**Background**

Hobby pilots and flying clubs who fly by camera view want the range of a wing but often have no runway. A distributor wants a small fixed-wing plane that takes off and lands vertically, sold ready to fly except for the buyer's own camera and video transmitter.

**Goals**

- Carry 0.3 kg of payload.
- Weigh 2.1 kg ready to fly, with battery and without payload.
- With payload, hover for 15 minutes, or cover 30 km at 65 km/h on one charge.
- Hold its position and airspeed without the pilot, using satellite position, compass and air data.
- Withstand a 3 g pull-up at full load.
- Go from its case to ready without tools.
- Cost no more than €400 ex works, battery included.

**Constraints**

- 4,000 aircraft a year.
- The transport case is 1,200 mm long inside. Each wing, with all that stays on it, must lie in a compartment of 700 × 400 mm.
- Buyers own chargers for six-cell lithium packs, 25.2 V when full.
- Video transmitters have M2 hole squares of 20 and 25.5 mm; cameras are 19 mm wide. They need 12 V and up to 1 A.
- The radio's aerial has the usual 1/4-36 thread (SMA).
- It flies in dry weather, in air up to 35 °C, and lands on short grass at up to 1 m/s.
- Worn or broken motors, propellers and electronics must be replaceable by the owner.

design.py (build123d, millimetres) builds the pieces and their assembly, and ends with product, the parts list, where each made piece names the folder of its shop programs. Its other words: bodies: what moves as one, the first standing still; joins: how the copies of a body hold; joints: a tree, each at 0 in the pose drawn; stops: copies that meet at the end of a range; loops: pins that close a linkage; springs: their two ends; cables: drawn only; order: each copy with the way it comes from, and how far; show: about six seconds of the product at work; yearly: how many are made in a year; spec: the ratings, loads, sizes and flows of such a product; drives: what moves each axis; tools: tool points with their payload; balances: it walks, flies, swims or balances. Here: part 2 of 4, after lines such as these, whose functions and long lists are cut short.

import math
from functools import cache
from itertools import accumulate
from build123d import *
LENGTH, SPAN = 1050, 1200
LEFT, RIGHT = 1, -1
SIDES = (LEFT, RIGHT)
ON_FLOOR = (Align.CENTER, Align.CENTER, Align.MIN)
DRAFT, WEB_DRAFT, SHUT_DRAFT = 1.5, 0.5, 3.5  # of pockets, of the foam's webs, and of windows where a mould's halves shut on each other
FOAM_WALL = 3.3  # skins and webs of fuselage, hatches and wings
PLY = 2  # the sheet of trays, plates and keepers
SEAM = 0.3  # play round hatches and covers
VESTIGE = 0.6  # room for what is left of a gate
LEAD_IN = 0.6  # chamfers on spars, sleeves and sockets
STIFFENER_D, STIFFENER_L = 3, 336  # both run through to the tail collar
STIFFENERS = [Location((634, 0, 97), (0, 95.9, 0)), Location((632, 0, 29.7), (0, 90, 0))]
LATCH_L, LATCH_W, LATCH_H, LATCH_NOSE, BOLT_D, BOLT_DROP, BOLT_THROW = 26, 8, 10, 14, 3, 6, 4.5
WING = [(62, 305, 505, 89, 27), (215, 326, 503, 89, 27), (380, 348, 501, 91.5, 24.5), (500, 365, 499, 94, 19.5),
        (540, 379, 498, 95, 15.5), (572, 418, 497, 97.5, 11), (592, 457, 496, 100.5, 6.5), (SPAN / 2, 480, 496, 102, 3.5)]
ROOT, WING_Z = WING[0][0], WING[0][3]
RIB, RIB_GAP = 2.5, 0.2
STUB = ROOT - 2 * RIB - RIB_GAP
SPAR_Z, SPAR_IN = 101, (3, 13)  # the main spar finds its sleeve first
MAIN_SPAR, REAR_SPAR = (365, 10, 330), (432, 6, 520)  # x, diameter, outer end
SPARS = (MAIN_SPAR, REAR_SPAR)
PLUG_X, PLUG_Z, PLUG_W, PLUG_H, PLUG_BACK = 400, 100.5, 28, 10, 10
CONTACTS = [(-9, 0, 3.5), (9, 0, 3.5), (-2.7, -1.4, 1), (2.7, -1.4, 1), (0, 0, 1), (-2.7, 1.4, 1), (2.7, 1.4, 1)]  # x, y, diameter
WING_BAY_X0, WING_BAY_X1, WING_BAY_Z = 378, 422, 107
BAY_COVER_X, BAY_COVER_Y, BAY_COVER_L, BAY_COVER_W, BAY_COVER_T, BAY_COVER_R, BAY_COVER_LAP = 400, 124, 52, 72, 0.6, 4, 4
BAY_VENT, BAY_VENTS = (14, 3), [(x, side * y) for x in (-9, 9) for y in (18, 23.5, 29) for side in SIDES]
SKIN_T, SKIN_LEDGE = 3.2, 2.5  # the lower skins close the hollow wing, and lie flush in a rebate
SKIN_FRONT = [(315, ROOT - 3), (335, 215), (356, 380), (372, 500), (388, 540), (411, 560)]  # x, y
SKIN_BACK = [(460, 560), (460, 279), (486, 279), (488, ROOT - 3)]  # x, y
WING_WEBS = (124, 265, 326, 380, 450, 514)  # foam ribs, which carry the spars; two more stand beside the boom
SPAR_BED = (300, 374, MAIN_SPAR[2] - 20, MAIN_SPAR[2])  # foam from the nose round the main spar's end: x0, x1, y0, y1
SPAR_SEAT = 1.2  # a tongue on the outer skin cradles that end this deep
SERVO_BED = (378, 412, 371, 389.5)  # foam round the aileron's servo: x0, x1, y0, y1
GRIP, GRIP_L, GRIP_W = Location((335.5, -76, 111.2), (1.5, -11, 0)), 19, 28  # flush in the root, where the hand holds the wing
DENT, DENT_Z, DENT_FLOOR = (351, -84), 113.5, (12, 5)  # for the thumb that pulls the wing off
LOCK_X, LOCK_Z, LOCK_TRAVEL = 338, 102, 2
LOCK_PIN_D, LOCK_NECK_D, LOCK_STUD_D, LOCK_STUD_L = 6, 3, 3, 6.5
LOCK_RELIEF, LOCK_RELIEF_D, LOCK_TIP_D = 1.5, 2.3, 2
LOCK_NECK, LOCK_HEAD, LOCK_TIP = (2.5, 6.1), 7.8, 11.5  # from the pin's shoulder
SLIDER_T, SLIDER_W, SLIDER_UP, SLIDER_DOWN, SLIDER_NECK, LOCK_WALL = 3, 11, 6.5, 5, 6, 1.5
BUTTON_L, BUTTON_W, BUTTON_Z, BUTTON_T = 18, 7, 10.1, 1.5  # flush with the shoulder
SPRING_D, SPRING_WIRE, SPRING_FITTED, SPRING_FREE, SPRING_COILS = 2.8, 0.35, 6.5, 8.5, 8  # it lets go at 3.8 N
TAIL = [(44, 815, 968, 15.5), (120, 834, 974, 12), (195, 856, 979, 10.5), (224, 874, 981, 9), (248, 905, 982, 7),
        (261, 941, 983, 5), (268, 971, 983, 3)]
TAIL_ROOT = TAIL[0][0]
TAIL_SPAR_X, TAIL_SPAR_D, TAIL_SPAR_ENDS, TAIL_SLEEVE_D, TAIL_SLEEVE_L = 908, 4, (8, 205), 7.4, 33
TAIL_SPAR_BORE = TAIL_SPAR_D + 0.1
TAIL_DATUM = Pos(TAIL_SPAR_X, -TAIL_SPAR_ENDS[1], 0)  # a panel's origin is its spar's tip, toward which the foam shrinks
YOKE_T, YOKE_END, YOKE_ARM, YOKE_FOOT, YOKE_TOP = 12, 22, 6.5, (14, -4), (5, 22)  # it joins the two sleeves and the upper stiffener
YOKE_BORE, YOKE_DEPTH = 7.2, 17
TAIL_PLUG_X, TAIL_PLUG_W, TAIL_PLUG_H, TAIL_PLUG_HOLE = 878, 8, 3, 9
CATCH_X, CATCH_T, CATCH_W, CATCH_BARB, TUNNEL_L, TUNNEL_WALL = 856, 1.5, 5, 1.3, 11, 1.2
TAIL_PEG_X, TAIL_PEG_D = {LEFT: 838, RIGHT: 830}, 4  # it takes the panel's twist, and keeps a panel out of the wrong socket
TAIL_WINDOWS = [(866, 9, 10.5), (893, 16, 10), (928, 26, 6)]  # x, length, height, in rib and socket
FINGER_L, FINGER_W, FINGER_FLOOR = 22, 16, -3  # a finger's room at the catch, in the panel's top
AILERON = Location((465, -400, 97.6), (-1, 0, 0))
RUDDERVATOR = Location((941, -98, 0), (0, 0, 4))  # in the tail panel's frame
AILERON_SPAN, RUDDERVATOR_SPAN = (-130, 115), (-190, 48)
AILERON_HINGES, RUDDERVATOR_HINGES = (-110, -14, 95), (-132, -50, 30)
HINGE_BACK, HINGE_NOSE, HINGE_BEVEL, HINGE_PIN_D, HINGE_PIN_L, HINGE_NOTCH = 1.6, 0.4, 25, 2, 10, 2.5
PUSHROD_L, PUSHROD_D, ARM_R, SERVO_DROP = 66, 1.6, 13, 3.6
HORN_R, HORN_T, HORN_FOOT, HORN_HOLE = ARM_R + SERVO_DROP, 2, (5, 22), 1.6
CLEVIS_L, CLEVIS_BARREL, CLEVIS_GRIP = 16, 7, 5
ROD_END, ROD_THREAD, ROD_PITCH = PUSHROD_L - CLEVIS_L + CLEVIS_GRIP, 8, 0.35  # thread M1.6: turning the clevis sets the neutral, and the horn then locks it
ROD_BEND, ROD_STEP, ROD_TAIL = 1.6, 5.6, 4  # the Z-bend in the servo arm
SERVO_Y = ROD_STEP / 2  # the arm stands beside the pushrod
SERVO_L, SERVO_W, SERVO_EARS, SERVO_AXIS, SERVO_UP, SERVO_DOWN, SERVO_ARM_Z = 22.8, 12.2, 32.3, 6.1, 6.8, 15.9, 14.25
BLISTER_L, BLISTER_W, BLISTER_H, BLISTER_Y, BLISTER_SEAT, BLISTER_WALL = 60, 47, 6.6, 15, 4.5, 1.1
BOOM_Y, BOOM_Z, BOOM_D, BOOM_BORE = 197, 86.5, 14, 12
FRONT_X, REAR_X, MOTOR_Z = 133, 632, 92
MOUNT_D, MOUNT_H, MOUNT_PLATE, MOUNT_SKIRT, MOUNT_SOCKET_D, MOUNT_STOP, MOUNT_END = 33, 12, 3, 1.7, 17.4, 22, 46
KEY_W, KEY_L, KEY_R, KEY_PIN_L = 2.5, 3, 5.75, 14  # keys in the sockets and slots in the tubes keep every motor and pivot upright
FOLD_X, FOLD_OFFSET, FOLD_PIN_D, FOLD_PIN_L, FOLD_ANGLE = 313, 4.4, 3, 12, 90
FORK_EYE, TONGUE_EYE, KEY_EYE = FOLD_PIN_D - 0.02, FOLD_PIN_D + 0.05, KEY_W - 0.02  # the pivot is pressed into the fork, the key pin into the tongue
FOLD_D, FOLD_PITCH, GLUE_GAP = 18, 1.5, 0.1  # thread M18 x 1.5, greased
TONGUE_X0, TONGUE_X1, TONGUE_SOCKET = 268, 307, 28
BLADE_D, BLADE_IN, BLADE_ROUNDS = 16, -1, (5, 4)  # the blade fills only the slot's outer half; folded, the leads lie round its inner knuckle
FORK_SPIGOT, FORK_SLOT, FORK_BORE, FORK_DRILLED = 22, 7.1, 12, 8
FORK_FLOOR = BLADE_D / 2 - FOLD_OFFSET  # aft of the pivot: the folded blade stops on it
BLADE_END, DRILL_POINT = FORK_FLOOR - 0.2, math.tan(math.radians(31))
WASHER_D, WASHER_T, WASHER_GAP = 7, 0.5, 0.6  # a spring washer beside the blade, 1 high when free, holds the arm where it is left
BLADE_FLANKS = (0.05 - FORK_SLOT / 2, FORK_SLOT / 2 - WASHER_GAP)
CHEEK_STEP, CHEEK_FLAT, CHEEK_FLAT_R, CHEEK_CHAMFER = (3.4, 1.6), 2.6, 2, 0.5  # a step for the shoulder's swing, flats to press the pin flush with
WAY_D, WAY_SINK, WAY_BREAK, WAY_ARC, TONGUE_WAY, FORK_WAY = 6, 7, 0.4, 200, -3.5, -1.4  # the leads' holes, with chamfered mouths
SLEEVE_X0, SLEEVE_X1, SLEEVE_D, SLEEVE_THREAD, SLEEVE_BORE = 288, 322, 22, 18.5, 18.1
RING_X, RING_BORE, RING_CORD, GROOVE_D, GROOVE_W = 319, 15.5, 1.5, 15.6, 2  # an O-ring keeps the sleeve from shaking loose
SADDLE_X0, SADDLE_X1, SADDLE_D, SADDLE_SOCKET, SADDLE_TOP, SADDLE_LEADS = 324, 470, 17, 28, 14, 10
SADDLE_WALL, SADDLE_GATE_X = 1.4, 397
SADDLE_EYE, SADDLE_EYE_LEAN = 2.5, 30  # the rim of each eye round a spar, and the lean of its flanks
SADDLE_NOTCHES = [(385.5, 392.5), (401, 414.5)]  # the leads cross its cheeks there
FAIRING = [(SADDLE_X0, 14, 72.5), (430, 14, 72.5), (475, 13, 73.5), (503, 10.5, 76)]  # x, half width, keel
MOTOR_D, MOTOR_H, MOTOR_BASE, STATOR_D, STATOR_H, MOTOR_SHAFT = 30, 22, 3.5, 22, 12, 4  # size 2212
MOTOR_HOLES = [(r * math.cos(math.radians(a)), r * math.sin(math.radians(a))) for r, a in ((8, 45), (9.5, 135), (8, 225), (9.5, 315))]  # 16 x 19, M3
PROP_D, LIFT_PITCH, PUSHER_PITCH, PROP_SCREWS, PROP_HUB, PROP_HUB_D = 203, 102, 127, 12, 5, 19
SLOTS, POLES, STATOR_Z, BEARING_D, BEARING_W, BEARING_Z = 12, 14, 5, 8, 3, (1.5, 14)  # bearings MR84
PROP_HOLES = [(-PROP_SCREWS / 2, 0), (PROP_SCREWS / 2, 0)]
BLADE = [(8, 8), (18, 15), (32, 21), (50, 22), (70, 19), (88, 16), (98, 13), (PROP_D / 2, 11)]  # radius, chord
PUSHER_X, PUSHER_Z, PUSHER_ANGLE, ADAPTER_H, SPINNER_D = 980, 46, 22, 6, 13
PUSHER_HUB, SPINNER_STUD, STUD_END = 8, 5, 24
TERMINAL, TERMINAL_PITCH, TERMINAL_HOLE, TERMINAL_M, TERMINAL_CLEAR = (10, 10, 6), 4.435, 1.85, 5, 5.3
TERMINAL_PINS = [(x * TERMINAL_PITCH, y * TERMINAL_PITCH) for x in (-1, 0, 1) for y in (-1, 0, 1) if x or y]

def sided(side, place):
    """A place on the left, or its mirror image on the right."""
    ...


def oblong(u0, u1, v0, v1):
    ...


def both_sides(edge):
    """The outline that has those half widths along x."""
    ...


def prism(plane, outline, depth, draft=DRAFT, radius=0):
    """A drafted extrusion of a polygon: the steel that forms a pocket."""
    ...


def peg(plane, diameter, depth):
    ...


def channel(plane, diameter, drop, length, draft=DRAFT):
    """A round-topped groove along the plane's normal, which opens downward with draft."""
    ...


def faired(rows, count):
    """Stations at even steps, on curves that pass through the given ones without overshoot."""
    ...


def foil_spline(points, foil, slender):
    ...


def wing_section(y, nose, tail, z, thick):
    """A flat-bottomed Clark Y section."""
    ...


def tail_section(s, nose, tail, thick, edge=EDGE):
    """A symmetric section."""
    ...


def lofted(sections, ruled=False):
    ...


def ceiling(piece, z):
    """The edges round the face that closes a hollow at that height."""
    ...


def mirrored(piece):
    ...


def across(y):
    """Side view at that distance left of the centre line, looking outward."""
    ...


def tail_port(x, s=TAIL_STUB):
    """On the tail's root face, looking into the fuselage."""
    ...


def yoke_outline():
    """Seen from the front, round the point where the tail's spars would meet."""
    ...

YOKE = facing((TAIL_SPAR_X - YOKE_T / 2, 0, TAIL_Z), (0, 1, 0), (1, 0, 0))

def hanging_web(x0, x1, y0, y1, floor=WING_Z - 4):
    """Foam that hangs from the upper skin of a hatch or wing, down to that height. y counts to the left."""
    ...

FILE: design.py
def make_lock_housing():
    """The pin's axis is z, from the rib inward; x points up."""
    floor, half, depth = -SLIDER_DOWN - SPRING_FITTED, SLIDER_W / 2 + 0.2, SLIDER_T + 0.2
    with BuildPart() as housing:
        with BuildSketch():
            Polygon(*oblong(floor - LOCK_WALL, SLIDER_UP + LOCK_WALL, -half - LOCK_WALL, half + LOCK_WALL), align=None)
        extrude(amount=depth + LOCK_WALL, taper=0.5)
        with BuildSketch():
            Polygon(*oblong(-SLIDER_DOWN - LOCK_TRAVEL - 0.05, SLIDER_UP, -half, half), align=None)
            Polygon(*oblong(floor, 0, -SPRING_D / 2 - 0.2, SPRING_D / 2 + 0.2), align=None)
            Polygon(*oblong(0, SLIDER_UP + 3, -SLIDER_NECK / 2 - 0.2, SLIDER_NECK / 2 + 0.2), align=None)
        extrude(amount=depth, mode=Mode.SUBTRACT)
        with BuildSketch():
            for side in SIDES:  # cored beside the spring
                Polygon(*oblong(floor, -SLIDER_DOWN - LOCK_TRAVEL - 1.2, *sorted((side * 3, side * half))), align=None)
        extrude(amount=depth, taper=1, mode=Mode.SUBTRACT)
        Hole(LOCK_PIN_D / 2 + 0.15)
    return housing.part


def make_lock_slider():
    """Its eye stands off centre, so that the lower edge lies in the pin's neck."""
    eye = LOCK_PIN_D / 2 + 0.45
    with BuildPart() as slider:
        with BuildSketch():
            Polygon(*oblong(-SLIDER_DOWN, SLIDER_UP, -SLIDER_W / 2, SLIDER_W / 2), align=None)
            Polygon(*oblong(0, BUTTON_Z + 0.5, -SLIDER_NECK / 2, SLIDER_NECK / 2), align=None)
            with Locations((eye - LOCK_NECK_D / 2 - 0.1, 0)):
                Circle(eye, mode=Mode.SUBTRACT)
        extrude(amount=SLIDER_T)
        with BuildSketch():
            with Locations((BUTTON_Z + BUTTON_T / 2, 0)):
                RectangleRounded(BUTTON_T, BUTTON_L, 0.5)
        extrude(amount=BUTTON_W, taper=0.5)
    return slider.part


def make_lock_pin():
    r, neck, stud, relief = LOCK_PIN_D / 2, LOCK_NECK_D / 2, LOCK_STUD_D / 2, LOCK_RELIEF_D / 2
    with BuildPart() as pin:
        with BuildSketch(Plane.XZ):
            with BuildLine():
                Polyline((0, -LOCK_STUD_L), (stud - 0.4, -LOCK_STUD_L), (stud, 0.4 - LOCK_STUD_L), (stud, -LOCK_RELIEF), (relief, -LOCK_RELIEF), (relief, 0), (r, 0),
                         (r, LOCK_NECK[0]), (neck, LOCK_NECK[0]), (neck, LOCK_NECK[1]), (r, LOCK_NECK[1]), (r, LOCK_HEAD), (LOCK_TIP_D / 2, LOCK_TIP), (0, LOCK_TIP), close=True)
            make_face()
        revolve(axis=Axis.Z)
    return pin.part


def make_tube(outside, inside, length):
    with BuildPart() as tube:
        with BuildSketch():
            Circle(outside / 2)
            if inside:
                Circle(inside / 2, mode=Mode.SUBTRACT)
        extrude(amount=length)
    return tube.part


def make_spar(diameter, bore, length):
    """Its far end enters the sleeve."""
    with BuildPart() as spar:
        add(make_tube(diameter, bore, length))
        chamfer(spar.edges().group_by(Axis.Z)[-1].sort_by(SortBy.RADIUS)[-1], LEAD_IN)
    return spar.part


def make_spar_sleeve(spar):
    with BuildPart() as sleeve:
        add(make_tube(spar + 2, spar + GLUE_GAP, 2 * (STUB + RIB)))
        chamfer(sleeve.edges().filter_by(GeomType.CIRCLE).group_by(SortBy.RADIUS)[0], LEAD_IN)
    return sleeve.part


def make_lock_spring():
    return make_tube(SPRING_D, SPRING_D - 2 * SPRING_WIRE, SPRING_FITTED)


# ---------------------------------------------------------------- wing, tail and control surfaces
def spanwise(y):
    """Side view in a control surface's frame, looking toward the tip."""
    return Plane.XZ.offset(-y)


def surface_gap(span):
    """The cut-out for a control surface."""
    return prism(spanwise(span[1] + 1), [(-HINGE_BACK, 0), (-HINGE_BACK - 0.4, 16), (70, 16), (70, -16), (-HINGE_BACK - 0.4, -16)], span[1] - span[0] + 2, 0)


def servo_pockets():
    x, middle = -PUSHROD_L, -PUSHROD_L + SERVO_AXIS - SERVO_L / 2
    below, depth = Plane.XY.offset(-12), 12 + SERVO_W / 2 - SERVO_DROP
    ears = SERVO_Y + SERVO_ARM_Z
    return [prism(below, oblong(x - BLISTER_L / 2 - 0.4, x + BLISTER_L / 2 + 0.4, BLISTER_Y - BLISTER_W / 2 - 0.4, BLISTER_Y + BLISTER_W / 2 + 0.4), 12 - BLISTER_SEAT, radius=10),
            prism(below, oblong(middle - SERVO_L / 2 - 0.5, middle + SERVO_L / 2 + 4, -2, ears + SERVO_DOWN + 0.5), depth),
            prism(below, oblong(middle - SERVO_EARS / 2 - 0.5, middle + SERVO_EARS / 2 + 0.5, ears - 3.2, ears + 0.7), depth)]


def hinge_bores(hinges, way):
    """Where the pin hinges are glued in: forward into the panel, or aft into the surface."""
    return [Plane((way * (HINGE_NOTCH if way > 0 else HINGE_BACK), y, 0), z_dir=(way, 0, 0)) for y in hinges]


def hinge_depth(way):
    return HINGE_PIN_L + 0.5 - (HINGE_NOTCH if way > 0 else HINGE_BACK)


def surface_blank(skin, place, span, hinges):
    """A control surface cut from its panel's skin, with a bevelled nose and a notch at each hinge."""
    bevel = 14 * math.tan(math.radians(HINGE_BEVEL)) - HINGE_NOSE
    with BuildPart() as surface:
        add(skin)
        add(place * prism(spanwise(span[1]), [(-HINGE_NOSE, 1.2), (bevel, 15.2), (69, 15.2), (69, -15.2), (bevel, -15.2), (-HINGE_NOSE, -1.2)], span[1] - span[0], 0), mode=Mode.INTERSECT)
        for y in hinges:
            add(place * prism(Plane.XY.offset(-15), oblong(-3, HINGE_NOTCH, y - 2.5, y + 2.5), 30, 0), mode=Mode.SUBTRACT)
        add(place * prism(Plane.XY.offset(-15), oblong(HORN_FOOT[0], HORN_FOOT[1] + VESTIGE, -HORN_T / 2, HORN_T / 2), 30, 0), mode=Mode.SUBTRACT)
    return surface.part


def drilled(blank, place, hinges, way):
    with BuildPart() as foam:
        add(blank)
        for bore in hinge_bores(hinges, way):
            add(place * peg(bore.offset(-0.2), HINGE_PIN_D + 0.05, hinge_depth(way) + 0.2), mode=Mode.SUBTRACT)
    return foam.part


@cache
def wing_skin():
    return lofted([wing_section(*row) for row in faired(WING, 36)])


@cache
def long_wing():
    """The skin, run on past the root."""
    return Pos(0, 4, 0) * wing_skin()


def along_boom(x):
    return Plane((x, -BOOM_Y, BOOM_Z), (0, 1, 0), (1, 0, 0))


@cache
def wing_blank():
    """The skin with the nose of the boom's pod, less the aileron."""
    with BuildPart() as pod:
        with BuildSketch(along_boom(SADDLE_X0)):
            Circle(FAIRING[0][1])
        extrude(amount=34)
        split(bisect_by=Plane.XY.offset(WING_Z))
    with BuildPart() as wing:
        add(wing_skin())
        add(pod.part)
        add(AILERON * surface_gap(AILERON_SPAN), mode=Mode.SUBTRACT)
    return wing.part


def under_wing(outline, lift=0.0, inset=0.0):
    """All beneath the wing's underside, raised by lift, within that outline of x and y."""
    with BuildPart() as room:
        with BuildSketch(Plane.XY.offset(WING_Z - 2)):
            with BuildLine():
                Polyline([(x, -y) for x, y in outline], close=True)
            make_face()
            if inset:
                offset(amount=-inset, kind=Kind.INTERSECTION)
        extrude(amount=16, dir=(0, 0, 1))
        add(Pos(0, 0, lift) * long_wing(), mode=Mode.SUBTRACT)
    return room.solids().sort_by(Axis.Z)[0]


def bay_cover_outline(over):
    length, width = BAY_COVER_L / 2 + over, BAY_COVER_W / 2 + over
    return oblong(BAY_COVER_X - length, BAY_COVER_X + length, -BAY_COVER_Y - width, -BAY_COVER_Y + width)


def skin_pads(over=0.0):
    """The skins are thicker behind the seats of the bay's and the servo's cover."""
    x, length, width = -PUSHROD_L, BLISTER_L / 2 + FOAM_WALL + over, BLISTER_W / 2 + FOAM_WALL + over
    return [prism(Plane.XY.offset(WING_Z + BAY_COVER_T), bay_cover_outline(FOAM_WALL + over), SKIN_T, radius=BAY_COVER_R + FOAM_WALL),
            AILERON * prism(Plane.XY.offset(-BLISTER_SEAT - 0.5), oblong(x - length, x + length, BLISTER_Y - width, BLISTER_Y + width), SKIN_T + 0.5, radius=12)]


def wing_bays():
    """The rooms between the upper skin and its ribs, open to the underside."""
    half, boom = FOAM_WALL / 2, (SADDLE_D + FOAM_WALL) / 2 + 0.6
    with BuildPart() as bays:
        with BuildSketch(Plane.XY.offset(WING_Z - 4)):
            with BuildLine():
                Polyline([(x, -y) for x, y in (*SKIN_FRONT, *SKIN_BACK)], close=True)
            make_face()
            offset(amount=-SKIN_LEDGE, kind=Kind.INTERSECTION)
        extrude(amount=34, dir=(0, 0, 1), taper=WEB_DRAFT)
        add(Pos(0, 0, -FOAM_WALL) * wing_skin(), mode=Mode.INTERSECT)
        for foam in (hanging_web(300, 510, ROOT - 5, ROOT + FOAM_WALL), *(hanging_web(300, 510, y - half, y + half) for y in (*WING_WEBS, BOOM_Y - boom, BOOM_Y + boom)),
                     *(hanging_web(*ends, BOOM_Y - boom, BOOM_Y + boom) for ends in ((300, SADDLE_X0 + FORK_SPIGOT), (SADDLE_X1 - SADDLE_SOCKET, 510))),  # beds of the saddle's sockets
                     hanging_web(300, DENT[0] + 9, ROOT, GRIP_W / 2 + 4 - GRIP.position.Y, GRIP.position.Z - 5.5),  # under the grip plate
                     hanging_web(*SPAR_BED), hanging_web(*SERVO_BED),
                     *(hanging_web(AILERON.position.X - HINGE_PIN_L - 3, 510, -AILERON.position.Y - y - 4.5, -AILERON.position.Y - y + 4.5) for y in AILERON_HINGES)):
            add(foam, mode=Mode.SUBTRACT)
    return bays.part


def boom_pockets():
    below, half = Plane.XY.offset(WING_Z - 4), SADDLE_D / 2 + GLUE_GAP
    return [channel(along_boom(SADDLE_X0 - 1), 2 * half, 5, SADDLE_X1 - SADDLE_X0 + 1.2),
            channel(along_boom(SADDLE_X1), BOOM_D + 2 * GLUE_GAP, 5, 20),
            prism(below, oblong(SADDLE_X0 + FORK_SPIGOT - 1, SADDLE_X1 - SADDLE_SOCKET + 2.5, -BOOM_Y - half - 0.4, -BOOM_Y + half + 0.4), 4 + BOOM_Z + SADDLE_TOP + 0.2 - WING_Z),
            prism(below, oblong(SADDLE_X1 + 9.6, 515, -BOOM_Y - 8.4, -BOOM_Y + 8.4), 24, SHUT_DRAFT),  # the rear boom leaves the trailing edge
            prism(below, oblong(SADDLE_X0 - 10, SADDLE_X0 + 0.8, -BOOM_Y - 13.4, -BOOM_Y + 13.4), 24, SHUT_DRAFT)]


@cache
def wing_pockets():
    """All open to the underside."""
    below, drop = Plane.XY.offset(WING_Z - 4), 4
    servo_y = AILERON.position.Y + SERVO_Y + SERVO_ARM_Z + SERVO_DOWN
    return [
        *wing_bays().solids(), under_wing([*SKIN_FRONT, *SKIN_BACK], SKIN_T), *skin_pads(SEAM),
        *(channel(across(ROOT - 2).shift_origin((x, 2 - ROOT, SPAR_Z)), d + GLUE_GAP, 18, end - ROOT + 2.5, SHUT_DRAFT) for x, d, end in SPARS),
        *boom_pockets(),
        prism(below, oblong(WING_BAY_X0, WING_BAY_X1, -BOOM_Y + SADDLE_D / 2 - 1, 3 - ROOT), drop + WING_BAY_Z - WING_Z, SHUT_DRAFT),
        prism(below, oblong(LOCK_X - 5.5, LOCK_X + 5.5, -ROOT - 7, 3 - ROOT), drop + LOCK_Z + 4 - WING_Z, SHUT_DRAFT),
        prism(below, oblong(401, 406, servo_y - 2, -BOOM_Y), drop + 10.5),  # servo lead
        *(AILERON * pocket for pocket in servo_pockets()[1:]),
    ]


def spar_tongue():
    """It closes the channel in the main spar's bed, and bears under the spar against the wing's lift."""
    (x, d, _), (y0, y1), drop = MAIN_SPAR, SPAR_BED[2:], 9
    half = d / 2 + drop * math.tan(math.radians(SHUT_DRAFT))
    with BuildPart() as tongue:
        add(prism(Plane.XY.offset(SPAR_Z - drop), oblong(x - half, x + half, -y1, -y0), drop - d / 2 + SPAR_SEAT, SHUT_DRAFT))
        with BuildSketch(across(y0)):
            with Locations((x, SPAR_Z)):
                Circle((d + GLUE_GAP) / 2)
        extrude(amount=y1 - y0, mode=Mode.SUBTRACT)
    return tongue.part


@cache
def lower_skins():
    """The wing's underside within its rebate, inside and outside the boom."""
    with BuildPart() as skins:
        add(under_wing([*SKIN_FRONT, *SKIN_BACK], SKIN_T, GLUE_GAP))
        add(wing_blank(), mode=Mode.INTERSECT)
        add([*skin_pads(), spar_tongue()])
        add(prism(Plane.XY.offset(WING_Z - 4), oblong(300, 510, -BOOM_Y - SADDLE_D / 2 - 0.5, -BOOM_Y + SADDLE_D / 2 + 0.5), 12, 0), mode=Mode.SUBTRACT)
    return skins.solids().sort_by(Axis.Y, reverse=True)


def inner_skin_pockets():
    """The bay cover's seat, and its window."""
    return [prism(Plane.XY.offset(WING_Z - 1), bay_cover_outline(over), 1 + depth, SHUT_DRAFT, BAY_COVER_R)
            for over, depth in ((SEAM, BAY_COVER_T), (-BAY_COVER_LAP, SKIN_T + 1))]


def outer_skin_pockets():
    """The servo cover's seat, and the servo's window."""
    return [AILERON * pocket for pocket in servo_pockets()]


def make_inner_skin_left():
    with BuildPart() as skin:
        add(lower_skins()[0])
        add(inner_skin_pockets(), mode=Mode.SUBTRACT)
    return skin.part


def make_outer_skin_left():
    with BuildPart() as skin:
        add(lower_skins()[1])
        add(outer_skin_pockets(), mode=Mode.SUBTRACT)
    return skin.part


def make_inner_skin_right():
    return mirrored(make_inner_skin_left())


def make_outer_skin_right():
    return mirrored(make_outer_skin_left())


def wing_recesses():
    """In the top of the root: the grip plate's seat and the thumb's dent."""
    x, y, z = GRIP.position
    with BuildPart() as seat:
        add(prism(Plane.XY.offset(z + 6).reverse(), oblong(x - GRIP_L / 2 - 0.5, x + GRIP_L / 2 + 0.2, ROOT - 4, GRIP_W / 2 + 0.3 - y), 10, radius=2))
        split(bisect_by=Plane(GRIP))
    with BuildPart() as dent:
        with BuildSketch(Plane.XY.offset(DENT_Z)):
            with Locations(DENT):
                SlotOverall(*DENT_FLOOR, rotation=90)
        extrude(amount=4, taper=-45)
    return [seat.part, dent.part]


def make_grip_plate():
    with BuildPart() as plate:
        with BuildSketch():
            RectangleRounded(GRIP_L, GRIP_W - 0.2, 2)
        extrude(amount=PLY)
    return plate.part


@cache
def make_wing_left():
    with BuildPart() as wing:
        add(wing_blank())
        for pocket in (*wing_pockets(), *wing_recesses()):
            add(pocket, mode=Mode.SUBTRACT)
    return drilled(wing.part, AILERON, AILERON_HINGES, -1)


def make_wing_right():
    return mirrored(make_wing_left())


def aileron_blank():
    return surface_blank(wing_skin(), AILERON, AILERON_SPAN, AILERON_HINGES)


@cache
def make_aileron_left():
    return drilled(aileron_blank(), AILERON, AILERON_HINGES, 1)


def make_aileron_right():
    return mirrored(make_aileron_left())


@cache
def tail_skin():
    return lofted([tail_section(*row) for row in faired(TAIL, 24)])


def tail_blank():
    with BuildPart() as tail:
        add(tail_skin())
        add(RUDDERVATOR * surface_gap(RUDDERVATOR_SPAN), mode=Mode.SUBTRACT)
    return tail.part


def tail_insert():
    """The spar, which the panel is moulded round."""
    return peg(across(TAIL_SPAR_ENDS[0]).shift_origin((TAIL_SPAR_X, -TAIL_SPAR_ENDS[0], 0)), TAIL_SPAR_D, TAIL_SPAR_ENDS[1] - TAIL_SPAR_ENDS[0])


def tail_pockets():
    below = Plane.XY.offset(-12)
    return [prism(below, oblong(TAIL_PLUG_X - 1.8, TAIL_PLUG_X + 1.8, -70, 2 - TAIL_ROOT), 13.5),  # servo lead
            prism(below, oblong(TAIL_PLUG_X - 5.5, TAIL_PLUG_X + 5.5, -TAIL_ROOT - 7, 2 - TAIL_ROOT), 14.4),
            *(RUDDERVATOR * pocket for pocket in servo_pockets())]


def tail_recesses():
    """Open to the top: the rib's tunnel, and the finger's room at the catch."""
    above, (x0, half), (x1, _) = Plane.XY.offset(12).reverse(), *tunnel_outline(TUNNEL_WALL + 1.4)[:1:-1]
    return [prism(above, oblong(x0, x1, TAIL_ROOT - 2, TAIL_ROOT + TUNNEL_L - RIB + 1.2), 11.1 + half, SHUT_DRAFT),
            prism(above, oblong(x1 - FINGER_L, x1 + 1.5, TAIL_ROOT - 6, TAIL_ROOT + FINGER_W), 12 - FINGER_FLOOR, SHUT_DRAFT, 3)]


@cache
def make_tail_left():
    with BuildPart() as tail:
        add(TAIL_DATUM.inverse() * tail_blank())
        for pocket in (tail_insert(), *tail_pockets(), *tail_recesses()):
            add(TAIL_DATUM.inverse() * pocket, mode=Mode.SUBTRACT)
    return drilled(tail.part, TAIL_DATUM.inverse() * RUDDERVATOR, RUDDERVATOR_HINGES, -1)


def make_tail_right():
    return mirrored(make_tail_left())


def ruddervator_blank():
    return surface_blank(tail_skin(), RUDDERVATOR, RUDDERVATOR_SPAN, RUDDERVATOR_HINGES)


def make_ruddervator():
    return drilled(ruddervator_blank(), RUDDERVATOR, RUDDERVATOR_HINGES, 1)


def tail_plate():
    """A plate of the tail's root section, from z = 0 into the fuselage, with the plug's window."""
    with BuildPart() as plate:
        extrude(Rot(90, 0, 0) * tail_section(0, *TAIL[0][1:]), amount=RIB, dir=(0, 0, 1))
        with Locations((TAIL_PLUG_X, 0)):
            Box(TAIL_PLUG_W + GLUE_GAP, TAIL_PLUG_H + GLUE_GAP, 3 * RIB, mode=Mode.SUBTRACT)
        with BuildSketch():
            for x, length, height in TAIL_WINDOWS:
                with Locations((x, 0)):
                    RectangleRounded(length, height, 2.5)
        extrude(amount=RIB, mode=Mode.SUBTRACT)
    return plate.part


CATCH_HOOK = RIB_GAP + TUNNEL_L + 0.1
PLATE_BACK = Plane.XY.offset(RIB).reverse()


def barb_steel():
    """The mould's blade, which passes through a window in the socket's plate and forms the barb's underside."""
    face, half = CATCH_X - CATCH_T / 2, CATCH_W / 2 + 0.02 - CATCH_HOOK * math.tan(math.radians(SHUT_DRAFT))
    with BuildPart() as blade:
        add(prism(Plane.XY.offset(-CATCH_HOOK), oblong(face - 2.5, face, -half, half), RIB + CATCH_HOOK, -SHUT_DRAFT))
        split(bisect_by=Plane(Location((face, 0, -CATCH_HOOK), (0, 90.6, 0))), keep=Keep.BOTTOM)
    return blade.part


def make_tail_socket(side=LEFT):
    """Its sleeve is glued into the yoke. Its catch snaps behind the rib's tunnel, and a finger in the panel's pocket presses it aft to let go."""
    x, tip, half = CATCH_X - CATCH_T / 2, CATCH_HOOK + 4, CATCH_W / 2
    with BuildPart() as catch:
        with BuildSketch(Plane.XZ):
            Polygon((x - CATCH_BARB, 0), (x - CATCH_BARB + 0.1, -CATCH_HOOK - 0.6), (x + 0.6, -tip), (x + CATCH_T, -tip), (x + CATCH_T + 0.5, 0), align=None)
        extrude(amount=half, both=True)
        add(prism(Plane.XY.reverse(), oblong(x - 5, x + 5, -half, half), tip + 1, SHUT_DRAFT), mode=Mode.INTERSECT)
    with BuildPart() as socket:
        add(tail_plate())
        add(catch.part)
        add(barb_steel(), mode=Mode.SUBTRACT)
        with BuildSketch(Plane.XY.offset(RIB)):
            with Locations((TAIL_SPAR_X, 0)):
                Circle(TAIL_SLEEVE_D / 2)
        extrude(amount=TAIL_SLEEVE_L, taper=0.5)
        with Locations((TAIL_PEG_X[side], 0)):
            Hole(TAIL_PEG_D / 2 + 0.1)
        with Locations(Location((TAIL_SPAR_X, 0, 0), (180, 0, 0))):
            CounterSinkHole(TAIL_SPAR_BORE / 2, TAIL_SPAR_BORE / 2 + LEAD_IN, RIB + TAIL_SLEEVE_L, 90)
    return socket.part


def make_tail_socket_right():
    return make_tail_socket(RIGHT)


def tunnel_outline(over):
    return oblong(CATCH_X - CATCH_T / 2 - 0.2 - over, CATCH_X + CATCH_T / 2 + CATCH_BARB + 0.6 + over, -CATCH_W / 2 - 0.25 - over, CATCH_W / 2 + 0.25 + over)


def tunnel_steel():
    return prism(PLATE_BACK, tunnel_outline(0), TUNNEL_L, 0.6)


def make_tail_rib(side=LEFT):
    """Its tunnel reaches into the panel, its peg into the socket."""
    r = TAIL_PEG_D / 2
    with BuildPart() as rib:
        add(tail_plate())
        add(prism(Plane.XY.reverse(), tunnel_outline(TUNNEL_WALL + 0.2), TUNNEL_L - RIB, 1))
        add(tunnel_steel(), mode=Mode.SUBTRACT)
        with Locations((TAIL_PEG_X[side], 0, RIB)):
            add(turned([(0, 0), (r, 0), (r, RIB - LEAD_IN), (r - LEAD_IN, RIB), (0, RIB)]))
        with Locations((TAIL_SPAR_X, 0)):
            Hole(TAIL_SPAR_BORE / 2)
    return rib.part


def make_tail_rib_right():
    return make_tail_rib(RIGHT)


def yoke_blank():
    with BuildPart() as yoke:
        with BuildSketch():
            Polygon(*yoke_outline(), align=None)
        extrude(amount=YOKE_T)
    return yoke.part


def yoke_bores():
    """Mouth, diameter and depth of the holes for the two sleeves and the upper stiffener."""
    ahead = TAIL_SPAR_X - YOKE_T / 2 - 1 - STIFFENERS[0].position.X
    return [*((Plane(YOKE.inverse() * sided(side, tail_port(TAIL_SPAR_X, YOKE_END))), YOKE_BORE, YOKE_DEPTH) for side in SIDES),
            (Plane(YOKE.inverse() * STIFFENERS[0]).offset(ahead), STIFFENER_D + GLUE_GAP, YOKE_T + 5)]


def make_tail_yoke():
    with BuildPart() as yoke:
        add(yoke_blank())
        for mouth, diameter, depth in yoke_bores():
            add(peg(mouth.offset(-1), diameter, depth + 1), mode=Mode.SUBTRACT)
    return yoke.part

def make_control_horn():
    """The hinge line is the y axis."""
    x0, x1 = HORN_FOOT
    with BuildPart() as horn:
        with BuildSketch(Plane.XZ):
            Polygon((x0, 2), (x0, -6), (-1.9, 1.8 - HORN_R), (1.6, -2 - HORN_R), (x1, -6), (x1, 1), align=None)
            with Locations((0, -HORN_R)):
                Circle(2.7)
                Circle(HORN_HOLE / 2, mode=Mode.SUBTRACT)
        extrude(amount=HORN_T / 2, both=True)
    return horn.part


def make_pushrod():
    """It runs along x from the servo arm's hole, which is the z axis."""
    side = ROD_STEP / 2
    with BuildPart() as rod:
        with BuildLine() as path:
            FilletPolyline((-ROD_TAIL, 0, -side), (0, 0, -side), (0, 0, side), (ROD_END, 0, side), radius=ROD_BEND)
        with BuildSketch(Plane.YZ.offset(-ROD_TAIL)):
            with Locations((0, -side)):
                Circle(PUSHROD_D / 2)
        sweep(path=path.line)
    return rod.part


def blister_outline(z, less):
    with BuildSketch(Plane.XY.offset(z)) as outline:
        RectangleRounded(BLISTER_W - 2 * less - z * 0.5, BLISTER_L - 2 * less - z * 1.6, 10 - less - z * 0.6)
    return outline.sketch.face()


def make_servo_cover():
    """A blister over the servo: z = 0 is its seat, x runs along the hinge line."""
    with BuildPart() as cover:
        loft([blister_outline(z, 0) for z in (0, BLISTER_H)])
        loft([blister_outline(z, BLISTER_WALL + 0.2) for z in (0, BLISTER_H - BLISTER_WALL)], mode=Mode.SUBTRACT)
        fillet(ceiling(cover, BLISTER_H), 2)
        fillet(ceiling(cover, BLISTER_H - BLISTER_WALL), 2 - BLISTER_WALL)
        with BuildSketch(Plane.XY.offset(BLISTER_H - 2)):
            with Locations((SERVO_Y - BLISTER_Y, 0)):
                RectangleRounded(5, 22, 1.5)
        extrude(amount=3, mode=Mode.SUBTRACT)
    return cover.part


def make_bay_cover():
    """It is the heat sink of the wing's two speed controllers, whose plates are stuck to it."""
    with BuildPart() as cover:
        with BuildSketch():
            RectangleRounded(BAY_COVER_L, BAY_COVER_W, BAY_COVER_R)
            with Locations(*BAY_VENTS):
                SlotOverall(*BAY_VENT, mode=Mode.SUBTRACT)
        extrude(amount=BAY_COVER_T)
    return cover.part


# ---------------------------------------------------------------- booms
def fairing_blank():
    def section(x, half, keel):
        edges = [Edge.make_bezier((x, side * half, WING_Z), (x, side * half * 0.98, keel + (WING_Z - keel) * 0.35), (x, side * half * 0.6, keel), (x, 0, keel)) for side in SIDES]
        return Face(Wire([*edges, Edge.make_line((x, -half, WING_Z), (x, half, WING_Z))]))
    return lofted([section(*row) for row in faired(FAIRING, 10)])


def fairing_troughs():
    upturned = lambda x: Plane((x, 0, BOOM_Z), (0, -1, 0), (1, 0, 0))
    return [channel(upturned(SADDLE_X0 - 2), SADDLE_D + GLUE_GAP, 5, SADDLE_X1 - SADDLE_X0 + 2.2), channel(upturned(SADDLE_X1), BOOM_D + GLUE_GAP, 5, 36),
            channel(upturned(SADDLE_GATE_X - 4), SADDLE_D + 2 * VESTIGE, 5, 8)]


def make_boom_fairing():
    with BuildPart() as fairing:
        add(fairing_blank())
        add(fairing_troughs(), mode=Mode.SUBTRACT)
    return fairing.part


def boom_keys(floor, z, way):
    """Two tapered keys on the floor of a boom's socket."""
    with BuildPart() as keys:
        with BuildSketch(Plane.YZ.offset(floor)):
            with Locations((0, z)), GridLocations(0, BOOM_D - 1.2, 1, 2):
                Rectangle(KEY_W, 2.6)
        extrude(amount=way * KEY_L, taper=5)
    return keys.part


def make_boom(length):
    """Both ends are slotted at one clamping."""
    with BuildPart() as boom:
        add(make_tube(BOOM_D, BOOM_BORE, length))
        with Locations((0, 0, 0), (0, 0, length)):
            Box(BOOM_D + 2, KEY_W + GLUE_GAP, 2 * (KEY_L + 0.5), mode=Mode.SUBTRACT)
    return boom.part


def saddle_blank():
    """A trough on the boom's axis, with a socket at each end. Both cheeks rise to a lug at each spar."""
    r, top, narrower = SADDLE_D / 2, SADDLE_TOP, SADDLE_TOP * math.tan(math.radians(0.6))
    x0, x1, lean = SADDLE_X0 + FORK_SPIGOT, SADDLE_X1 - SADDLE_SOCKET, math.radians(SADDLE_EYE_LEAN)
    with BuildPart() as cheeks:
        with BuildSketch(Plane.YZ.offset(x0)):
            Polygon((-r, 0), (r, 0), (r - 2 * narrower, 2 * top), (2 * narrower - r, 2 * top), align=None)
        extrude(amount=x1 + 1.5 - x0)
        with BuildSketch(Plane.XZ) as side_view:
            Polygon((x0, 0), (x1 + 1.2, 0), (x1 + 0.7, top), (x0 + 0.7, top), align=None)
            for x, diameter, _ in SPARS:
                rim = (diameter + GLUE_GAP) / 2 + SADDLE_EYE
                rise = SPAR_Z - BOOM_Z - top + rim / math.sin(lean)
                Polygon((x - rise * math.tan(lean), top), (x + rise * math.tan(lean), top), (x, top + rise), align=None)
                fillet(side_view.vertices().filter_by_position(Axis.X, x - 0.01, x + 0.01), rim)
        extrude(amount=r + 1, both=True, mode=Mode.INTERSECT)
    with BuildPart() as saddle:
        with BuildSketch(Plane.YZ.offset(SADDLE_X0)):
            Circle(r)
        extrude(amount=SADDLE_X1 - SADDLE_X0)
        add(cheeks.part)
        with BuildSketch(Plane.XY.offset(2 * top)):
            Polygon(*oblong(x0 + 2.5, x1 - 1.5, SADDLE_WALL - r, r - SADDLE_WALL), align=None)
            offset(amount=narrower, kind=Kind.INTERSECTION)
        extrude(amount=-2 * top, taper=0.6, mode=Mode.SUBTRACT)
        with BuildSketch(Plane.YZ.offset(x0 + 2.5 + narrower)):
            Circle(r - SADDLE_WALL - narrower)
        extrude(amount=x1 - x0 - 4 - 2 * narrower, mode=Mode.SUBTRACT)
        for x, depth in ((SADDLE_X0, FORK_SPIGOT + 0.2), (SADDLE_X1, -SADDLE_SOCKET)):
            with BuildSketch(Plane.YZ.offset(x)):
                Circle((BOOM_D + GLUE_GAP) / 2)
            extrude(amount=depth, mode=Mode.SUBTRACT)
            with BuildSketch(Plane.YZ.offset(x)):
                Circle(SADDLE_LEADS / 2)
            extrude(amount=depth + math.copysign(4, depth), mode=Mode.SUBTRACT)
            chamfer(saddle.edges().filter_by_position(Axis.X, x - 0.01, x + 0.01).sort_by(SortBy.RADIUS)[0], LEAD_IN)
            add(boom_keys(x + depth, 0, -math.copysign(1, depth)))
        with BuildSketch(Plane.XZ):
            for start, end in SADDLE_NOTCHES:
                Polygon((start, 5), (end, 5), (end + 0.5, top + 1), (start - 0.5, top + 1), align=None)
        extrude(amount=r + 1, both=True, mode=Mode.SUBTRACT)
    return saddle.part


def saddle_eyes():
    """The mouth and the diameter of each spar's hole through both cheeks."""
    return [(Plane((x, SADDLE_D / 2, SPAR_Z - BOOM_Z), z_dir=(0, -1, 0)), diameter + GLUE_GAP) for x, diameter, _ in SPARS]


def make_boom_saddle():
    """It hangs on the spars by closed eyes, which are drilled so that no weld line crosses them."""
    with BuildPart() as saddle:
        add(saddle_blank())
        for mouth, diameter in saddle_eyes():
            add(peg(mouth, diameter, SADDLE_D), mode=Mode.SUBTRACT)
    return saddle.part


def make_motor_mount():
    """The motor's seat is z = 0; the boom's socket runs along x."""
    r, axis = MOUNT_D / 2, BOOM_Z - MOTOR_Z
    with BuildPart() as mount:
        with BuildSketch(Plane.XZ) as profile:
            Polygon((0, 0), (0, -MOUNT_H), (r - 0.3, -MOUNT_H), (r, axis), (r - 0.3, 0), align=None)
            fillet(profile.vertices().group_by(Axis.Y)[-1].sort_by(Axis.X)[-1], 1)
        revolve(axis=Axis.Z)
        with BuildSketch(Plane.XY.offset(axis)):
            Polygon((r - 4, 0), (MOUNT_END, 0), (MOUNT_END, MOUNT_SOCKET_D / 2 - 0.5), (MOUNT_END - 2, MOUNT_SOCKET_D / 2), (MOUNT_STOP, MOUNT_SOCKET_D / 2), (r - 1, 5.2), (r - 4, 5.2), align=None)
        revolve(axis=Axis((0, 0, axis), (1, 0, 0)))
        with BuildSketch(Plane.XY.offset(-MOUNT_H)):
            Circle(r - MOUNT_SKIRT)
        extrude(amount=MOUNT_H - MOUNT_PLATE, taper=1, mode=Mode.SUBTRACT)
        fillet(ceiling(mount, -MOUNT_PLATE), 0.8)
        for diameter, start in ((BOOM_D + GLUE_GAP, MOUNT_STOP), (7, r - 6)):
            with BuildSketch(Plane.YZ.offset(start)):
                with Locations((0, axis)):
                    Circle(diameter / 2)
            extrude(amount=MOUNT_END - start, mode=Mode.SUBTRACT)
        chamfer(mount.edges().group_by(Axis.X)[-1].sort_by(SortBy.RADIUS)[0], LEAD_IN)
        add(boom_keys(MOUNT_STOP, axis, 1))
        with BuildSketch():
            with Locations(*MOTOR_HOLES):
                Circle(1.6)
            Circle(3.5)
            with Locations((10.7, 0)):  # motor leads
                RectangleRounded(5.8, 6.5, 2)
        extrude(amount=-MOUNT_PLATE - 1, mode=Mode.SUBTRACT)
    return mount.part


def turned(profile):
    with BuildPart() as piece:
        with BuildSketch(Plane.XZ):
            with BuildLine():
                Polyline(profile, close=True)
            make_face()
        revolve(axis=Axis.Z)
    return piece.part


def make_hinge_tongue():
    """Along z, which points aft from the pivot's station; the pivot lies toward +x. Unfolded, its shoulder stops on the fork's cheeks, clear of the leads."""
    z0, z1 = TONGUE_X0 - FOLD_X, TONGUE_X1 - FOLD_X
    r, socket, floor = FOLD_D / 2, (BOOM_D + GLUE_GAP) / 2, z0 + TONGUE_SOCKET
    with BuildPart() as blade:
        with BuildSketch(Plane.XZ.offset(-BLADE_FLANKS[1])) as knuckle:
            Polygon(*oblong(BLADE_IN, BLADE_D / 2, z1, BLADE_END), align=None)
            for end, radius in zip((0, -1), BLADE_ROUNDS):
                fillet(knuckle.vertices().group_by(Axis.Y)[-1].sort_by(Axis.X)[end], radius - 0.001)
        extrude(amount=BLADE_FLANKS[1] - BLADE_FLANKS[0])
        Cylinder(BLADE_D / 2, 2 * FOLD_D, mode=Mode.INTERSECT)
    with BuildPart() as tongue:
        add(turned([(socket + LEAD_IN, z0), (r - 1, z0), (r, z0 + 1), (r, z1 - 1), (BLADE_D / 2, z1), (0, z1), (0, floor), (socket, floor), (socket, z0 + LEAD_IN)]))
        add(blade.part)
        with Locations((TONGUE_WAY, 0, floor)):
            Cylinder(WAY_D / 2, BLADE_END - floor, align=ON_FLOOR, mode=Mode.SUBTRACT)
            Cone(WAY_SINK / 2, 0, WAY_SINK / 2, align=ON_FLOOR, mode=Mode.SUBTRACT)
        with BuildSketch(Plane(Location((TONGUE_WAY, 0, z1), (0, 0, 180 - WAY_ARC / 2)) * Rot(90, 0, 0))):
            Polygon((WAY_D / 2 - 1, 0), (WAY_D / 2 - 1, -1 - WAY_BREAK), (WAY_D / 2 + WAY_BREAK, 0), align=None)
        revolve(axis=Axis((TONGUE_WAY, 0, 0), (0, 0, 1)), revolution_arc=WAY_ARC, mode=Mode.SUBTRACT)
        with Locations((0, KEY_R, floor)):
            Cylinder(KEY_EYE / 2, z1 - floor, align=ON_FLOOR, mode=Mode.SUBTRACT)
        with Locations(Location((FOLD_OFFSET, 0, 0), (90, 0, 0))):
            Cylinder(TONGUE_EYE / 2, FOLD_D, mode=Mode.SUBTRACT)
    return tongue.part


def make_hinge_fork():
    z0, collar, seat = (x - FOLD_X for x in (TONGUE_X1, SLEEVE_X1, SADDLE_X0))
    r, spigot, end, slot = FOLD_D / 2, BOOM_D / 2, seat + FORK_SPIGOT, FORK_SLOT / 2
    g0, g1 = (RING_X - FOLD_X + side * GROOVE_W / 2 for side in (-1, 1))
    with BuildPart() as fork:
        add(turned([(0, z0), (r - 0.5, z0), (r, z0 + 0.5), (r, g0), (GROOVE_D / 2, g0), (GROOVE_D / 2, g1), (r, g1),
                    (r, collar), (SLEEVE_D / 2, collar), (SLEEVE_D / 2, seat), (spigot, seat), (spigot, end - 0.5),
                    (spigot - 0.5, end), (FORK_BORE / 2, end), (FORK_BORE / 2, FORK_DRILLED), (0, FORK_DRILLED - FORK_BORE / 2 * DRILL_POINT)]))
        with BuildSketch(Plane.YZ):
            Polygon(*((y, z) for z, y in both_sides([(z0, slot + CHEEK_CHAMFER), (z0 + CHEEK_CHAMFER, slot), (FORK_FLOOR, slot)])[::-1]), align=None)
        extrude(amount=r + 1, both=True, mode=Mode.SUBTRACT)
        with BuildSketch(Plane.XY.offset(z0)):
            Polygon(*oblong(CHEEK_STEP[0], r + 1, -r, r), align=None)
        extrude(amount=CHEEK_STEP[1], mode=Mode.SUBTRACT)
        with BuildSketch(Plane.XY.offset(z0)):
            with Locations(*((CHEEK_FLAT + r / 2, side * (FOLD_PIN_L / 2 + CHEEK_FLAT_R)) for side in SIDES)):
                SlotCenterToCenter(r, 2 * CHEEK_FLAT_R)
        extrude(amount=FORK_FLOOR - z0, mode=Mode.SUBTRACT)
        with Locations(Location((FORK_WAY, 0, FORK_FLOOR), (180, 0, 0))):
            CounterSinkHole(WAY_D / 2, WAY_SINK / 2, WAY_D, 90)
        with Locations((0, 0, end)):
            Box(KEY_W + GLUE_GAP, BOOM_D + 2, 2 * (KEY_L + 0.5), mode=Mode.SUBTRACT)
        with Locations(Location((FOLD_OFFSET, 0, 0), (90, 0, 0))):
            Cylinder(FORK_EYE / 2, FOLD_D, mode=Mode.SUBTRACT)
    return fork.part


def make_lock_sleeve():
    """It runs on the tongue's thread and is screwed over the fork, tight against its collar."""
    z0, z1 = SLEEVE_X0 - FOLD_X, SLEEVE_X1 - FOLD_X
    r, thread, bore = SLEEVE_D / 2, FOLD_D / 2, SLEEVE_BORE / 2
    return turned([(thread, z0), (r - 1, z0), (r, z0 + 2), (r, z1 - 0.4), (r - 0.4, z1), (bore + 0.4, z1), (bore, z1 - 0.4), (bore, z0 + SLEEVE_THREAD), (thread, z0 + SLEEVE_THREAD)])


# ---------------------------------------------------------------- bought units
def make_o_ring():
    with BuildPart() as ring:
        Torus((RING_BORE + RING_CORD) / 2, RING_CORD / 2)
    return ring.part


def make_spring_washer():
    """Bowed, as it sits in its gap."""
    r, bow = WASHER_D / 2, WASHER_GAP - WASHER_T
    with BuildPart() as washer:
        with BuildSketch(Plane.XZ):
            with BuildLine():
                arcs = [ThreePointArc((-2 * r, z + 4 * bow), (0, z), (2 * r, z + 4 * bow)) for z in (0, WASHER_T)]
                for end in (0, 1):
                    Line(arcs[0] @ end, arcs[1] @ end)
            make_face()
        extrude(amount=2 * r, both=True)
        Cylinder(r, 4, mode=Mode.INTERSECT)
        Hole(FOLD_PIN_D / 2 + 0.1)
    return washer.part


def make_motor_base():
    with BuildPart() as base:
        with BuildSketch():
            Circle(MOTOR_D / 2 - 1)
            with PolarLocations(MOTOR_D / 2 - 3.5, 4):  # open between the arms, for air and the leads
                Circle(3.8, mode=Mode.SUBTRACT)
            with Locations(*MOTOR_HOLES):
                Circle(1.5, mode=Mode.SUBTRACT)
        extrude(amount=MOTOR_BASE)
        Cylinder(5, BEARING_Z[1] + BEARING_W, align=ON_FLOOR)
        for z0, z1 in ((0, BEARING_Z[0] + BEARING_W), (BEARING_Z[1], MOTOR_H)):
            with Locations((0, 0, z0)):
                Cylinder(BEARING_D / 2, z1 - z0, align=ON_FLOOR, mode=Mode.SUBTRACT)
        Hole(3.2)
    return base.part


def make_motor_stator():
    with BuildPart() as stator:
        with BuildSketch(Plane.XY.offset(STATOR_Z)):
            Circle(STATOR_D / 2)
            Circle(STATOR_D / 2 - 0.7, mode=Mode.SUBTRACT)
            with PolarLocations(STATOR_D / 2, SLOTS, 180 / SLOTS):
                Rectangle(3, 1.4, mode=Mode.SUBTRACT)
            with PolarLocations(8.2, SLOTS):
                Rectangle(4.8, 1.6)
            Circle(6.3)
            Circle(5, mode=Mode.SUBTRACT)
        extrude(amount=STATOR_H)
    return stator.part


def make_motor_windings():
    with BuildPart() as coils:
        with BuildSketch(Plane.XY.offset(STATOR_Z - 0.9)):
            Circle(STATOR_D / 2 - 0.8)
            with PolarLocations(9.2, SLOTS, 180 / SLOTS):
                Rectangle(4.4, 0.5, mode=Mode.SUBTRACT)
            Circle(6.3, mode=Mode.SUBTRACT)
        extrude(amount=STATOR_H + 1.8)
        add(make_motor_stator(), mode=Mode.SUBTRACT)
    return coils.part


def make_motor_bell():
    """With its 14 magnets, its shaft and the shaft's retaining collar."""
    r, shaft, roof = MOTOR_D / 2, MOTOR_SHAFT / 2 - 0.02, MOTOR_H - 3.6
    with BuildPart() as bell:
        add(turned([(0, 0.4), (2.8, 0.4), (2.8, BEARING_Z[0] - 0.05), (shaft, BEARING_Z[0] - 0.05), (shaft, BEARING_Z[1] + BEARING_W + 0.05), (2.8, BEARING_Z[1] + BEARING_W + 0.05),
                    (2.8, roof), (r - 1.7, roof), (r - 1.7, MOTOR_BASE + 0.4), (r, MOTOR_BASE + 0.4), (r, MOTOR_H - 2), (r - 1, MOTOR_H - 0.8), (10, MOTOR_H), (shaft, MOTOR_H),
                    (shaft, MOTOR_H + 2.5), (0, MOTOR_H + 2.5)]))
        with BuildSketch(Plane.XY.offset(STATOR_Z)):
            with PolarLocations(STATOR_D / 2 + 1.4, POLES):
                Rectangle(2.2, 4)
        extrude(amount=STATOR_H)
        with BuildSketch(Plane.XY.offset(roof)):
            with Locations(*PROP_HOLES):
                Circle(1.5)
            with PolarLocations(11.3, 6, 30):  # air windows
                SlotOverall(7, 3, rotation=90)
        extrude(amount=MOTOR_H - roof, mode=Mode.SUBTRACT)
    return bell.part


def make_propeller(pitch, sense, hub_h, bore, screws=()):
    def section(r, chord):
        angle, thick = min(math.degrees(math.atan(pitch / (2 * math.pi * r))), 1.3 * r), max(3 - r / 40, 0.9)
        place = Pos(r, 0, hub_h / 2) * Rot(sense * angle, 0, 0)
        foil = [(-0.5, 0.12), (-0.2, 0.5), (0.2, 0.6), (0.5, 0), (0.2, -0.4), (-0.2, -0.35), (-0.5, -0.12)]
        points = [Vector(0, sense * chord * u, thick * v) for u, v in foil]
        return place * Face(Wire([foil_spline(points, foil, 0.1), Edge.make_line(points[-1], points[0])]))
    blade = lofted([section(*row) for row in faired(BLADE, 12)])
    with BuildPart() as propeller:
        with BuildSketch():
            Circle(PROP_HUB_D / 2)
            Circle(bore / 2, mode=Mode.SUBTRACT)
            for x, y in screws:
                with Locations((x, y)):
                    Circle(1.6, mode=Mode.SUBTRACT)
        extrude(amount=hub_h)
        with PolarLocations(0, 2):
            add(blade)
    return propeller.part


def make_lift_propeller(sense):
    return make_propeller(LIFT_PITCH, sense, PROP_HUB, MOTOR_SHAFT + 0.05, PROP_HOLES)


def make_pusher_propeller():
    return make_propeller(PUSHER_PITCH, -1, PUSHER_HUB, SPINNER_STUD + 0.1)


def make_propeller_adapter():
    stud = SPINNER_STUD / 2
    with BuildPart() as adapter:
        add(turned([(0, 2.7), (MOTOR_SHAFT / 2, 2.7), (MOTOR_SHAFT / 2, 0), (10, 0), (10, ADAPTER_H - 1), (9.3, ADAPTER_H), (stud, ADAPTER_H), (stud, STUD_END), (0, STUD_END)]))
        with Locations(*((x, y, ADAPTER_H) for x, y in PROP_HOLES)):
            CounterBoreHole(1.6, 2.9, 3.2, ADAPTER_H)
    return adapter.part


def make_spinner_nut():
    r, length = SPINNER_D / 2, LENGTH - PUSHER_X - MOTOR_H - ADAPTER_H - PUSHER_HUB
    with BuildPart() as nut:
        with BuildSketch(Plane.XZ):
            with BuildLine():
                Polyline((0, length), (0, 12), (SPINNER_STUD / 2, 12), (SPINNER_STUD / 2, 0), (r, 0), (r, 3))
                Bezier((r, 3), (r - 1, length * 0.6), (r - 1, length), (0, length))
            make_face()
        revolve(axis=Axis.Z)
        with Locations(Location((0, 0, length / 2), (90, 0, 0))):  # for a tommy bar
            Hole(1.2)
    return nut.part


def make_servo_case():
    middle, top = SERVO_AXIS - SERVO_L / 2, SERVO_UP + 4
    with BuildPart() as case:
        with BuildSketch(Plane.XY.offset(-SERVO_DOWN)):
            with Locations((middle, 0)):
                RectangleRounded(SERVO_L, SERVO_W, 0.6)
        extrude(amount=SERVO_UP + SERVO_DOWN)
        with BuildSketch():
            with Locations((middle, 0)):
                RectangleRounded(SERVO_EARS, SERVO_W, 1)
                with GridLocations(27.8, 0, 2, 1):
                    Circle(1, mode=Mode.SUBTRACT)
        extrude(amount=2.5)
        with BuildSketch(Plane.XY.offset(SERVO_UP)):
            Circle(5.8)
            with Locations((-6.6, 0)):
                Circle(2.8)
        extrude(amount=top - SERVO_UP)
        with Locations((0, 0, top)):
            Hole(2.45, 4)
    return case.part


def make_servo_arm():
    """The output shaft with its arm and screw."""
    low, top = SERVO_ARM_Z - 0.75, SERVO_ARM_Z + 0.75
    with BuildPart() as arm:
        add(turned([(0, SERVO_UP + 0.05), (2.4, SERVO_UP + 0.05), (2.4, SERVO_UP + 4.3), (3.5, SERVO_UP + 4.3), (3.5, top), (1.8, top), (1.6, top + 1), (0, top + 1)]))
        with BuildSketch(Plane.XY.offset(low)):
            Polygon((0, -2.8), (ARM_R, -1.9), (ARM_R, 1.9), (0, 2.8), align=None)
            with Locations((ARM_R, 0)):
                Circle(1.9)
                Circle(PUSHROD_D / 2 + 0.05, mode=Mode.SUBTRACT)  # drilled out for the pushrod
            with Locations((ARM_R - 2.5, 0), (ARM_R - 5, 0)):
                Circle(0.6, mode=Mode.SUBTRACT)
        extrude(amount=top - low)
    return arm.part


def make_clevis():
    """Its pin is the y axis."""
    with BuildPart() as clevis:
        with BuildSketch(Plane.XZ):
            with Locations((-5, 0)):
                SlotCenterToCenter(10, 3.6)
        extrude(amount=HORN_T / 2 + 1, both=True)
        with Locations((-3, 0)):
            Box(11, HORN_T + 0.2, 5, mode=Mode.SUBTRACT)
        with BuildSketch(Plane.YZ.offset(-CLEVIS_L)):
            Circle(1.9)
        extrude(amount=CLEVIS_BARREL)
        with BuildSketch(Plane.YZ.offset(-CLEVIS_L)):
            Circle(PUSHROD_D / 2)
        extrude(amount=CLEVIS_BARREL, mode=Mode.SUBTRACT)
        Cylinder(HORN_HOLE / 2 - 0.05, HORN_T + 1, rotation=(90, 0, 0))
    return clevis.part


def make_hinge_eye():
    """The fixed half of a pin hinge: a shank and a fork with its steel pin."""
    with BuildPart() as fork:
        with BuildSketch(Plane.XZ):
            Circle(1.1)
            Polygon(*oblong(0.05 - HINGE_BACK, 0, -1.1, 1.1), align=None)
        extrude(amount=1.25, both=True)
        with Locations((0.9, 0)):
            Box(4, 1.1, 3, mode=Mode.SUBTRACT)
        Cylinder(0.4, 2, rotation=(90, 0, 0))
        with BuildSketch(Plane.YZ.offset(-HINGE_PIN_L)):
            Circle(HINGE_PIN_D / 2)
        extrude(amount=HINGE_PIN_L - 1.3)
    return fork.part


def make_hinge_leg():
    with BuildPart() as leg:
        with BuildSketch(Plane.XZ):
            Circle(1)
            Polygon(*oblong(0, 2, -0.8, 0.8), align=None)
            Circle(0.43, mode=Mode.SUBTRACT)
        extrude(amount=0.5, both=True)
        with BuildSketch(Plane.YZ.offset(1.6)):
            Circle(HINGE_PIN_D / 2)
        extrude(amount=HINGE_PIN_L - 1.6)
    return leg.part


def make_latch_housing():
    """The knob stands at the origin; the spring behind the bolt is part of the unit."""
    with BuildPart() as housing:
        with Locations((LATCH_NOSE - LATCH_L / 2, 0, -LATCH_H / 2)):
            Box(LATCH_L, LATCH_W, LATCH_H)
        with BuildSketch(Plane.YZ.offset(-5 - BOLT_THROW - 0.5)):
            with Locations((0, -BOLT_DROP)):
                Circle(BOLT_D / 2 + 0.05)
        extrude(amount=LATCH_L, mode=Mode.SUBTRACT)
        with BuildSketch():
            with Locations((-BOLT_THROW / 2, 0)):
                SlotCenterToCenter(BOLT_THROW, 2.7)
        extrude(amount=-BOLT_DROP, mode=Mode.SUBTRACT)
    return housing.part


def make_latch_bolt():
    with BuildPart() as bolt:
        add(turned([(0, -BOLT_DROP), (1.3, -BOLT_DROP), (1.3, 0.2), (2, 0.2), (2, 2.6), (3.5, 3), (3.5, 5.4), (2.9, 6), (0, 6)]))
        with BuildSketch(Plane.YZ.offset(-5)):
            with Locations((0, -BOLT_DROP)):
                Circle(BOLT_D / 2)
        extrude(amount=5 + LATCH_NOSE + BOLT_THROW + 0.3)
        chamfer(bolt.edges().group_by(Axis.X)[-1], 0.4)
    return bolt.part


def make_wing_plug():
    """Two power pins and five for signals, in a shroud; they are dead when the wing is off. z = 0 is the back of the wing's rib."""
    face = RIB + RIB_GAP + 7
    with BuildPart() as plug:
        for z0, z1, over in ((-PLUG_BACK, -1.5, -1), (-1.5, 0, 2.4), (0, face, 0)):
            with BuildSketch(Plane.XY.offset(z0)):
                RectangleRounded(PLUG_W + over, PLUG_H + over, 2)
            extrude(amount=z1 - z0)
        chamfer(plug.edges().group_by(Axis.Z)[-1], LEAD_IN)
        with BuildSketch(Plane.XY.offset(face)):
            RectangleRounded(PLUG_W - 2, PLUG_H - 2, 1)
        extrude(amount=-7.2, mode=Mode.SUBTRACT)
        for x, y, diameter in CONTACTS:
            with Locations((x, y, face - 7.2)):
                Cylinder(diameter / 2, 6.2, align=ON_FLOOR)
    return plug.part


def make_wing_socket():
    """The live contacts lie deep in an insulating nose, which the plug's shroud goes round."""
    with BuildPart() as socket:
        for z0, z1, over in ((0, 14, 2), (RIB, RIB + 1.5, 3.4)):
            with BuildSketch(Plane.XY.offset(z0)):
                RectangleRounded(PLUG_W + over, PLUG_H + over, 2)
            extrude(amount=z1 - z0)
        with BuildSketch():
            RectangleRounded(PLUG_W + 0.3, PLUG_H + 0.3, 2)
            RectangleRounded(PLUG_W - 2.3, PLUG_H - 2.3, 1, mode=Mode.SUBTRACT)
            for x, y, diameter in CONTACTS:
                with Locations((x, y)):
                    Circle(diameter / 2 + 0.02)
        extrude(amount=7.2, mode=Mode.SUBTRACT)
    return socket.part


def make_tail_plug():
    with BuildPart() as plug:
        with Locations((0, 0, -5)):
            Box(TAIL_PLUG_W, TAIL_PLUG_H, 5 + RIB, align=ON_FLOOR)
        with Locations((0, 0, RIB)), GridLocations(2.54, 0, 3, 1):
            Cylinder(0.35, 5, align=ON_FLOOR)
    return plug.part


def make_tail_receptacle():
    with BuildPart() as socket:
        Box(TAIL_PLUG_W, TAIL_PLUG_H, 10, align=ON_FLOOR)
        with GridLocations(2.54, 0, 3, 1):
            Cylinder(0.38, 5.5, align=ON_FLOOR, mode=Mode.SUBTRACT)
    return socket.part


def make_xt_socket(thick, width, length, grip, pitch, hole):
    with BuildPart() as socket:
        with BuildSketch():
            RectangleRounded(thick, width, 1.5)
        extrude(amount=length)
        with BuildSketch(Plane.XY.offset(length)):
            RectangleRounded(thick - 2, width - 2, 1)
        extrude(amount=1 - grip, mode=Mode.SUBTRACT)
        with BuildSketch(), GridLocations(0, pitch, 1, 2):  # solder cups or pins
            Circle(hole / 2 - 0.1)
        extrude(amount=-3)
    return socket.part


def make_xt_plug(thick, width, length, grip, *_):
    with BuildPart() as plug:
        with BuildSketch():
            RectangleRounded(thick, width, 1.5)
        extrude(amount=grip)
        with BuildSketch():
            RectangleRounded(thick - 1.96, width - 1.96, 1)  # a tight push fit
        extrude(amount=1.2 - grip)
    return plug.part


def make_pack_terminal():
    with BuildPart() as terminal:
        Box(*TERMINAL, align=ON_FLOOR)
        Hole(TERMINAL_M / 2)
        with BuildSketch(), Locations(*TERMINAL_PINS):
            Rectangle(1.1, 1.1)
        extrude(amount=-2.5)
    return terminal.part
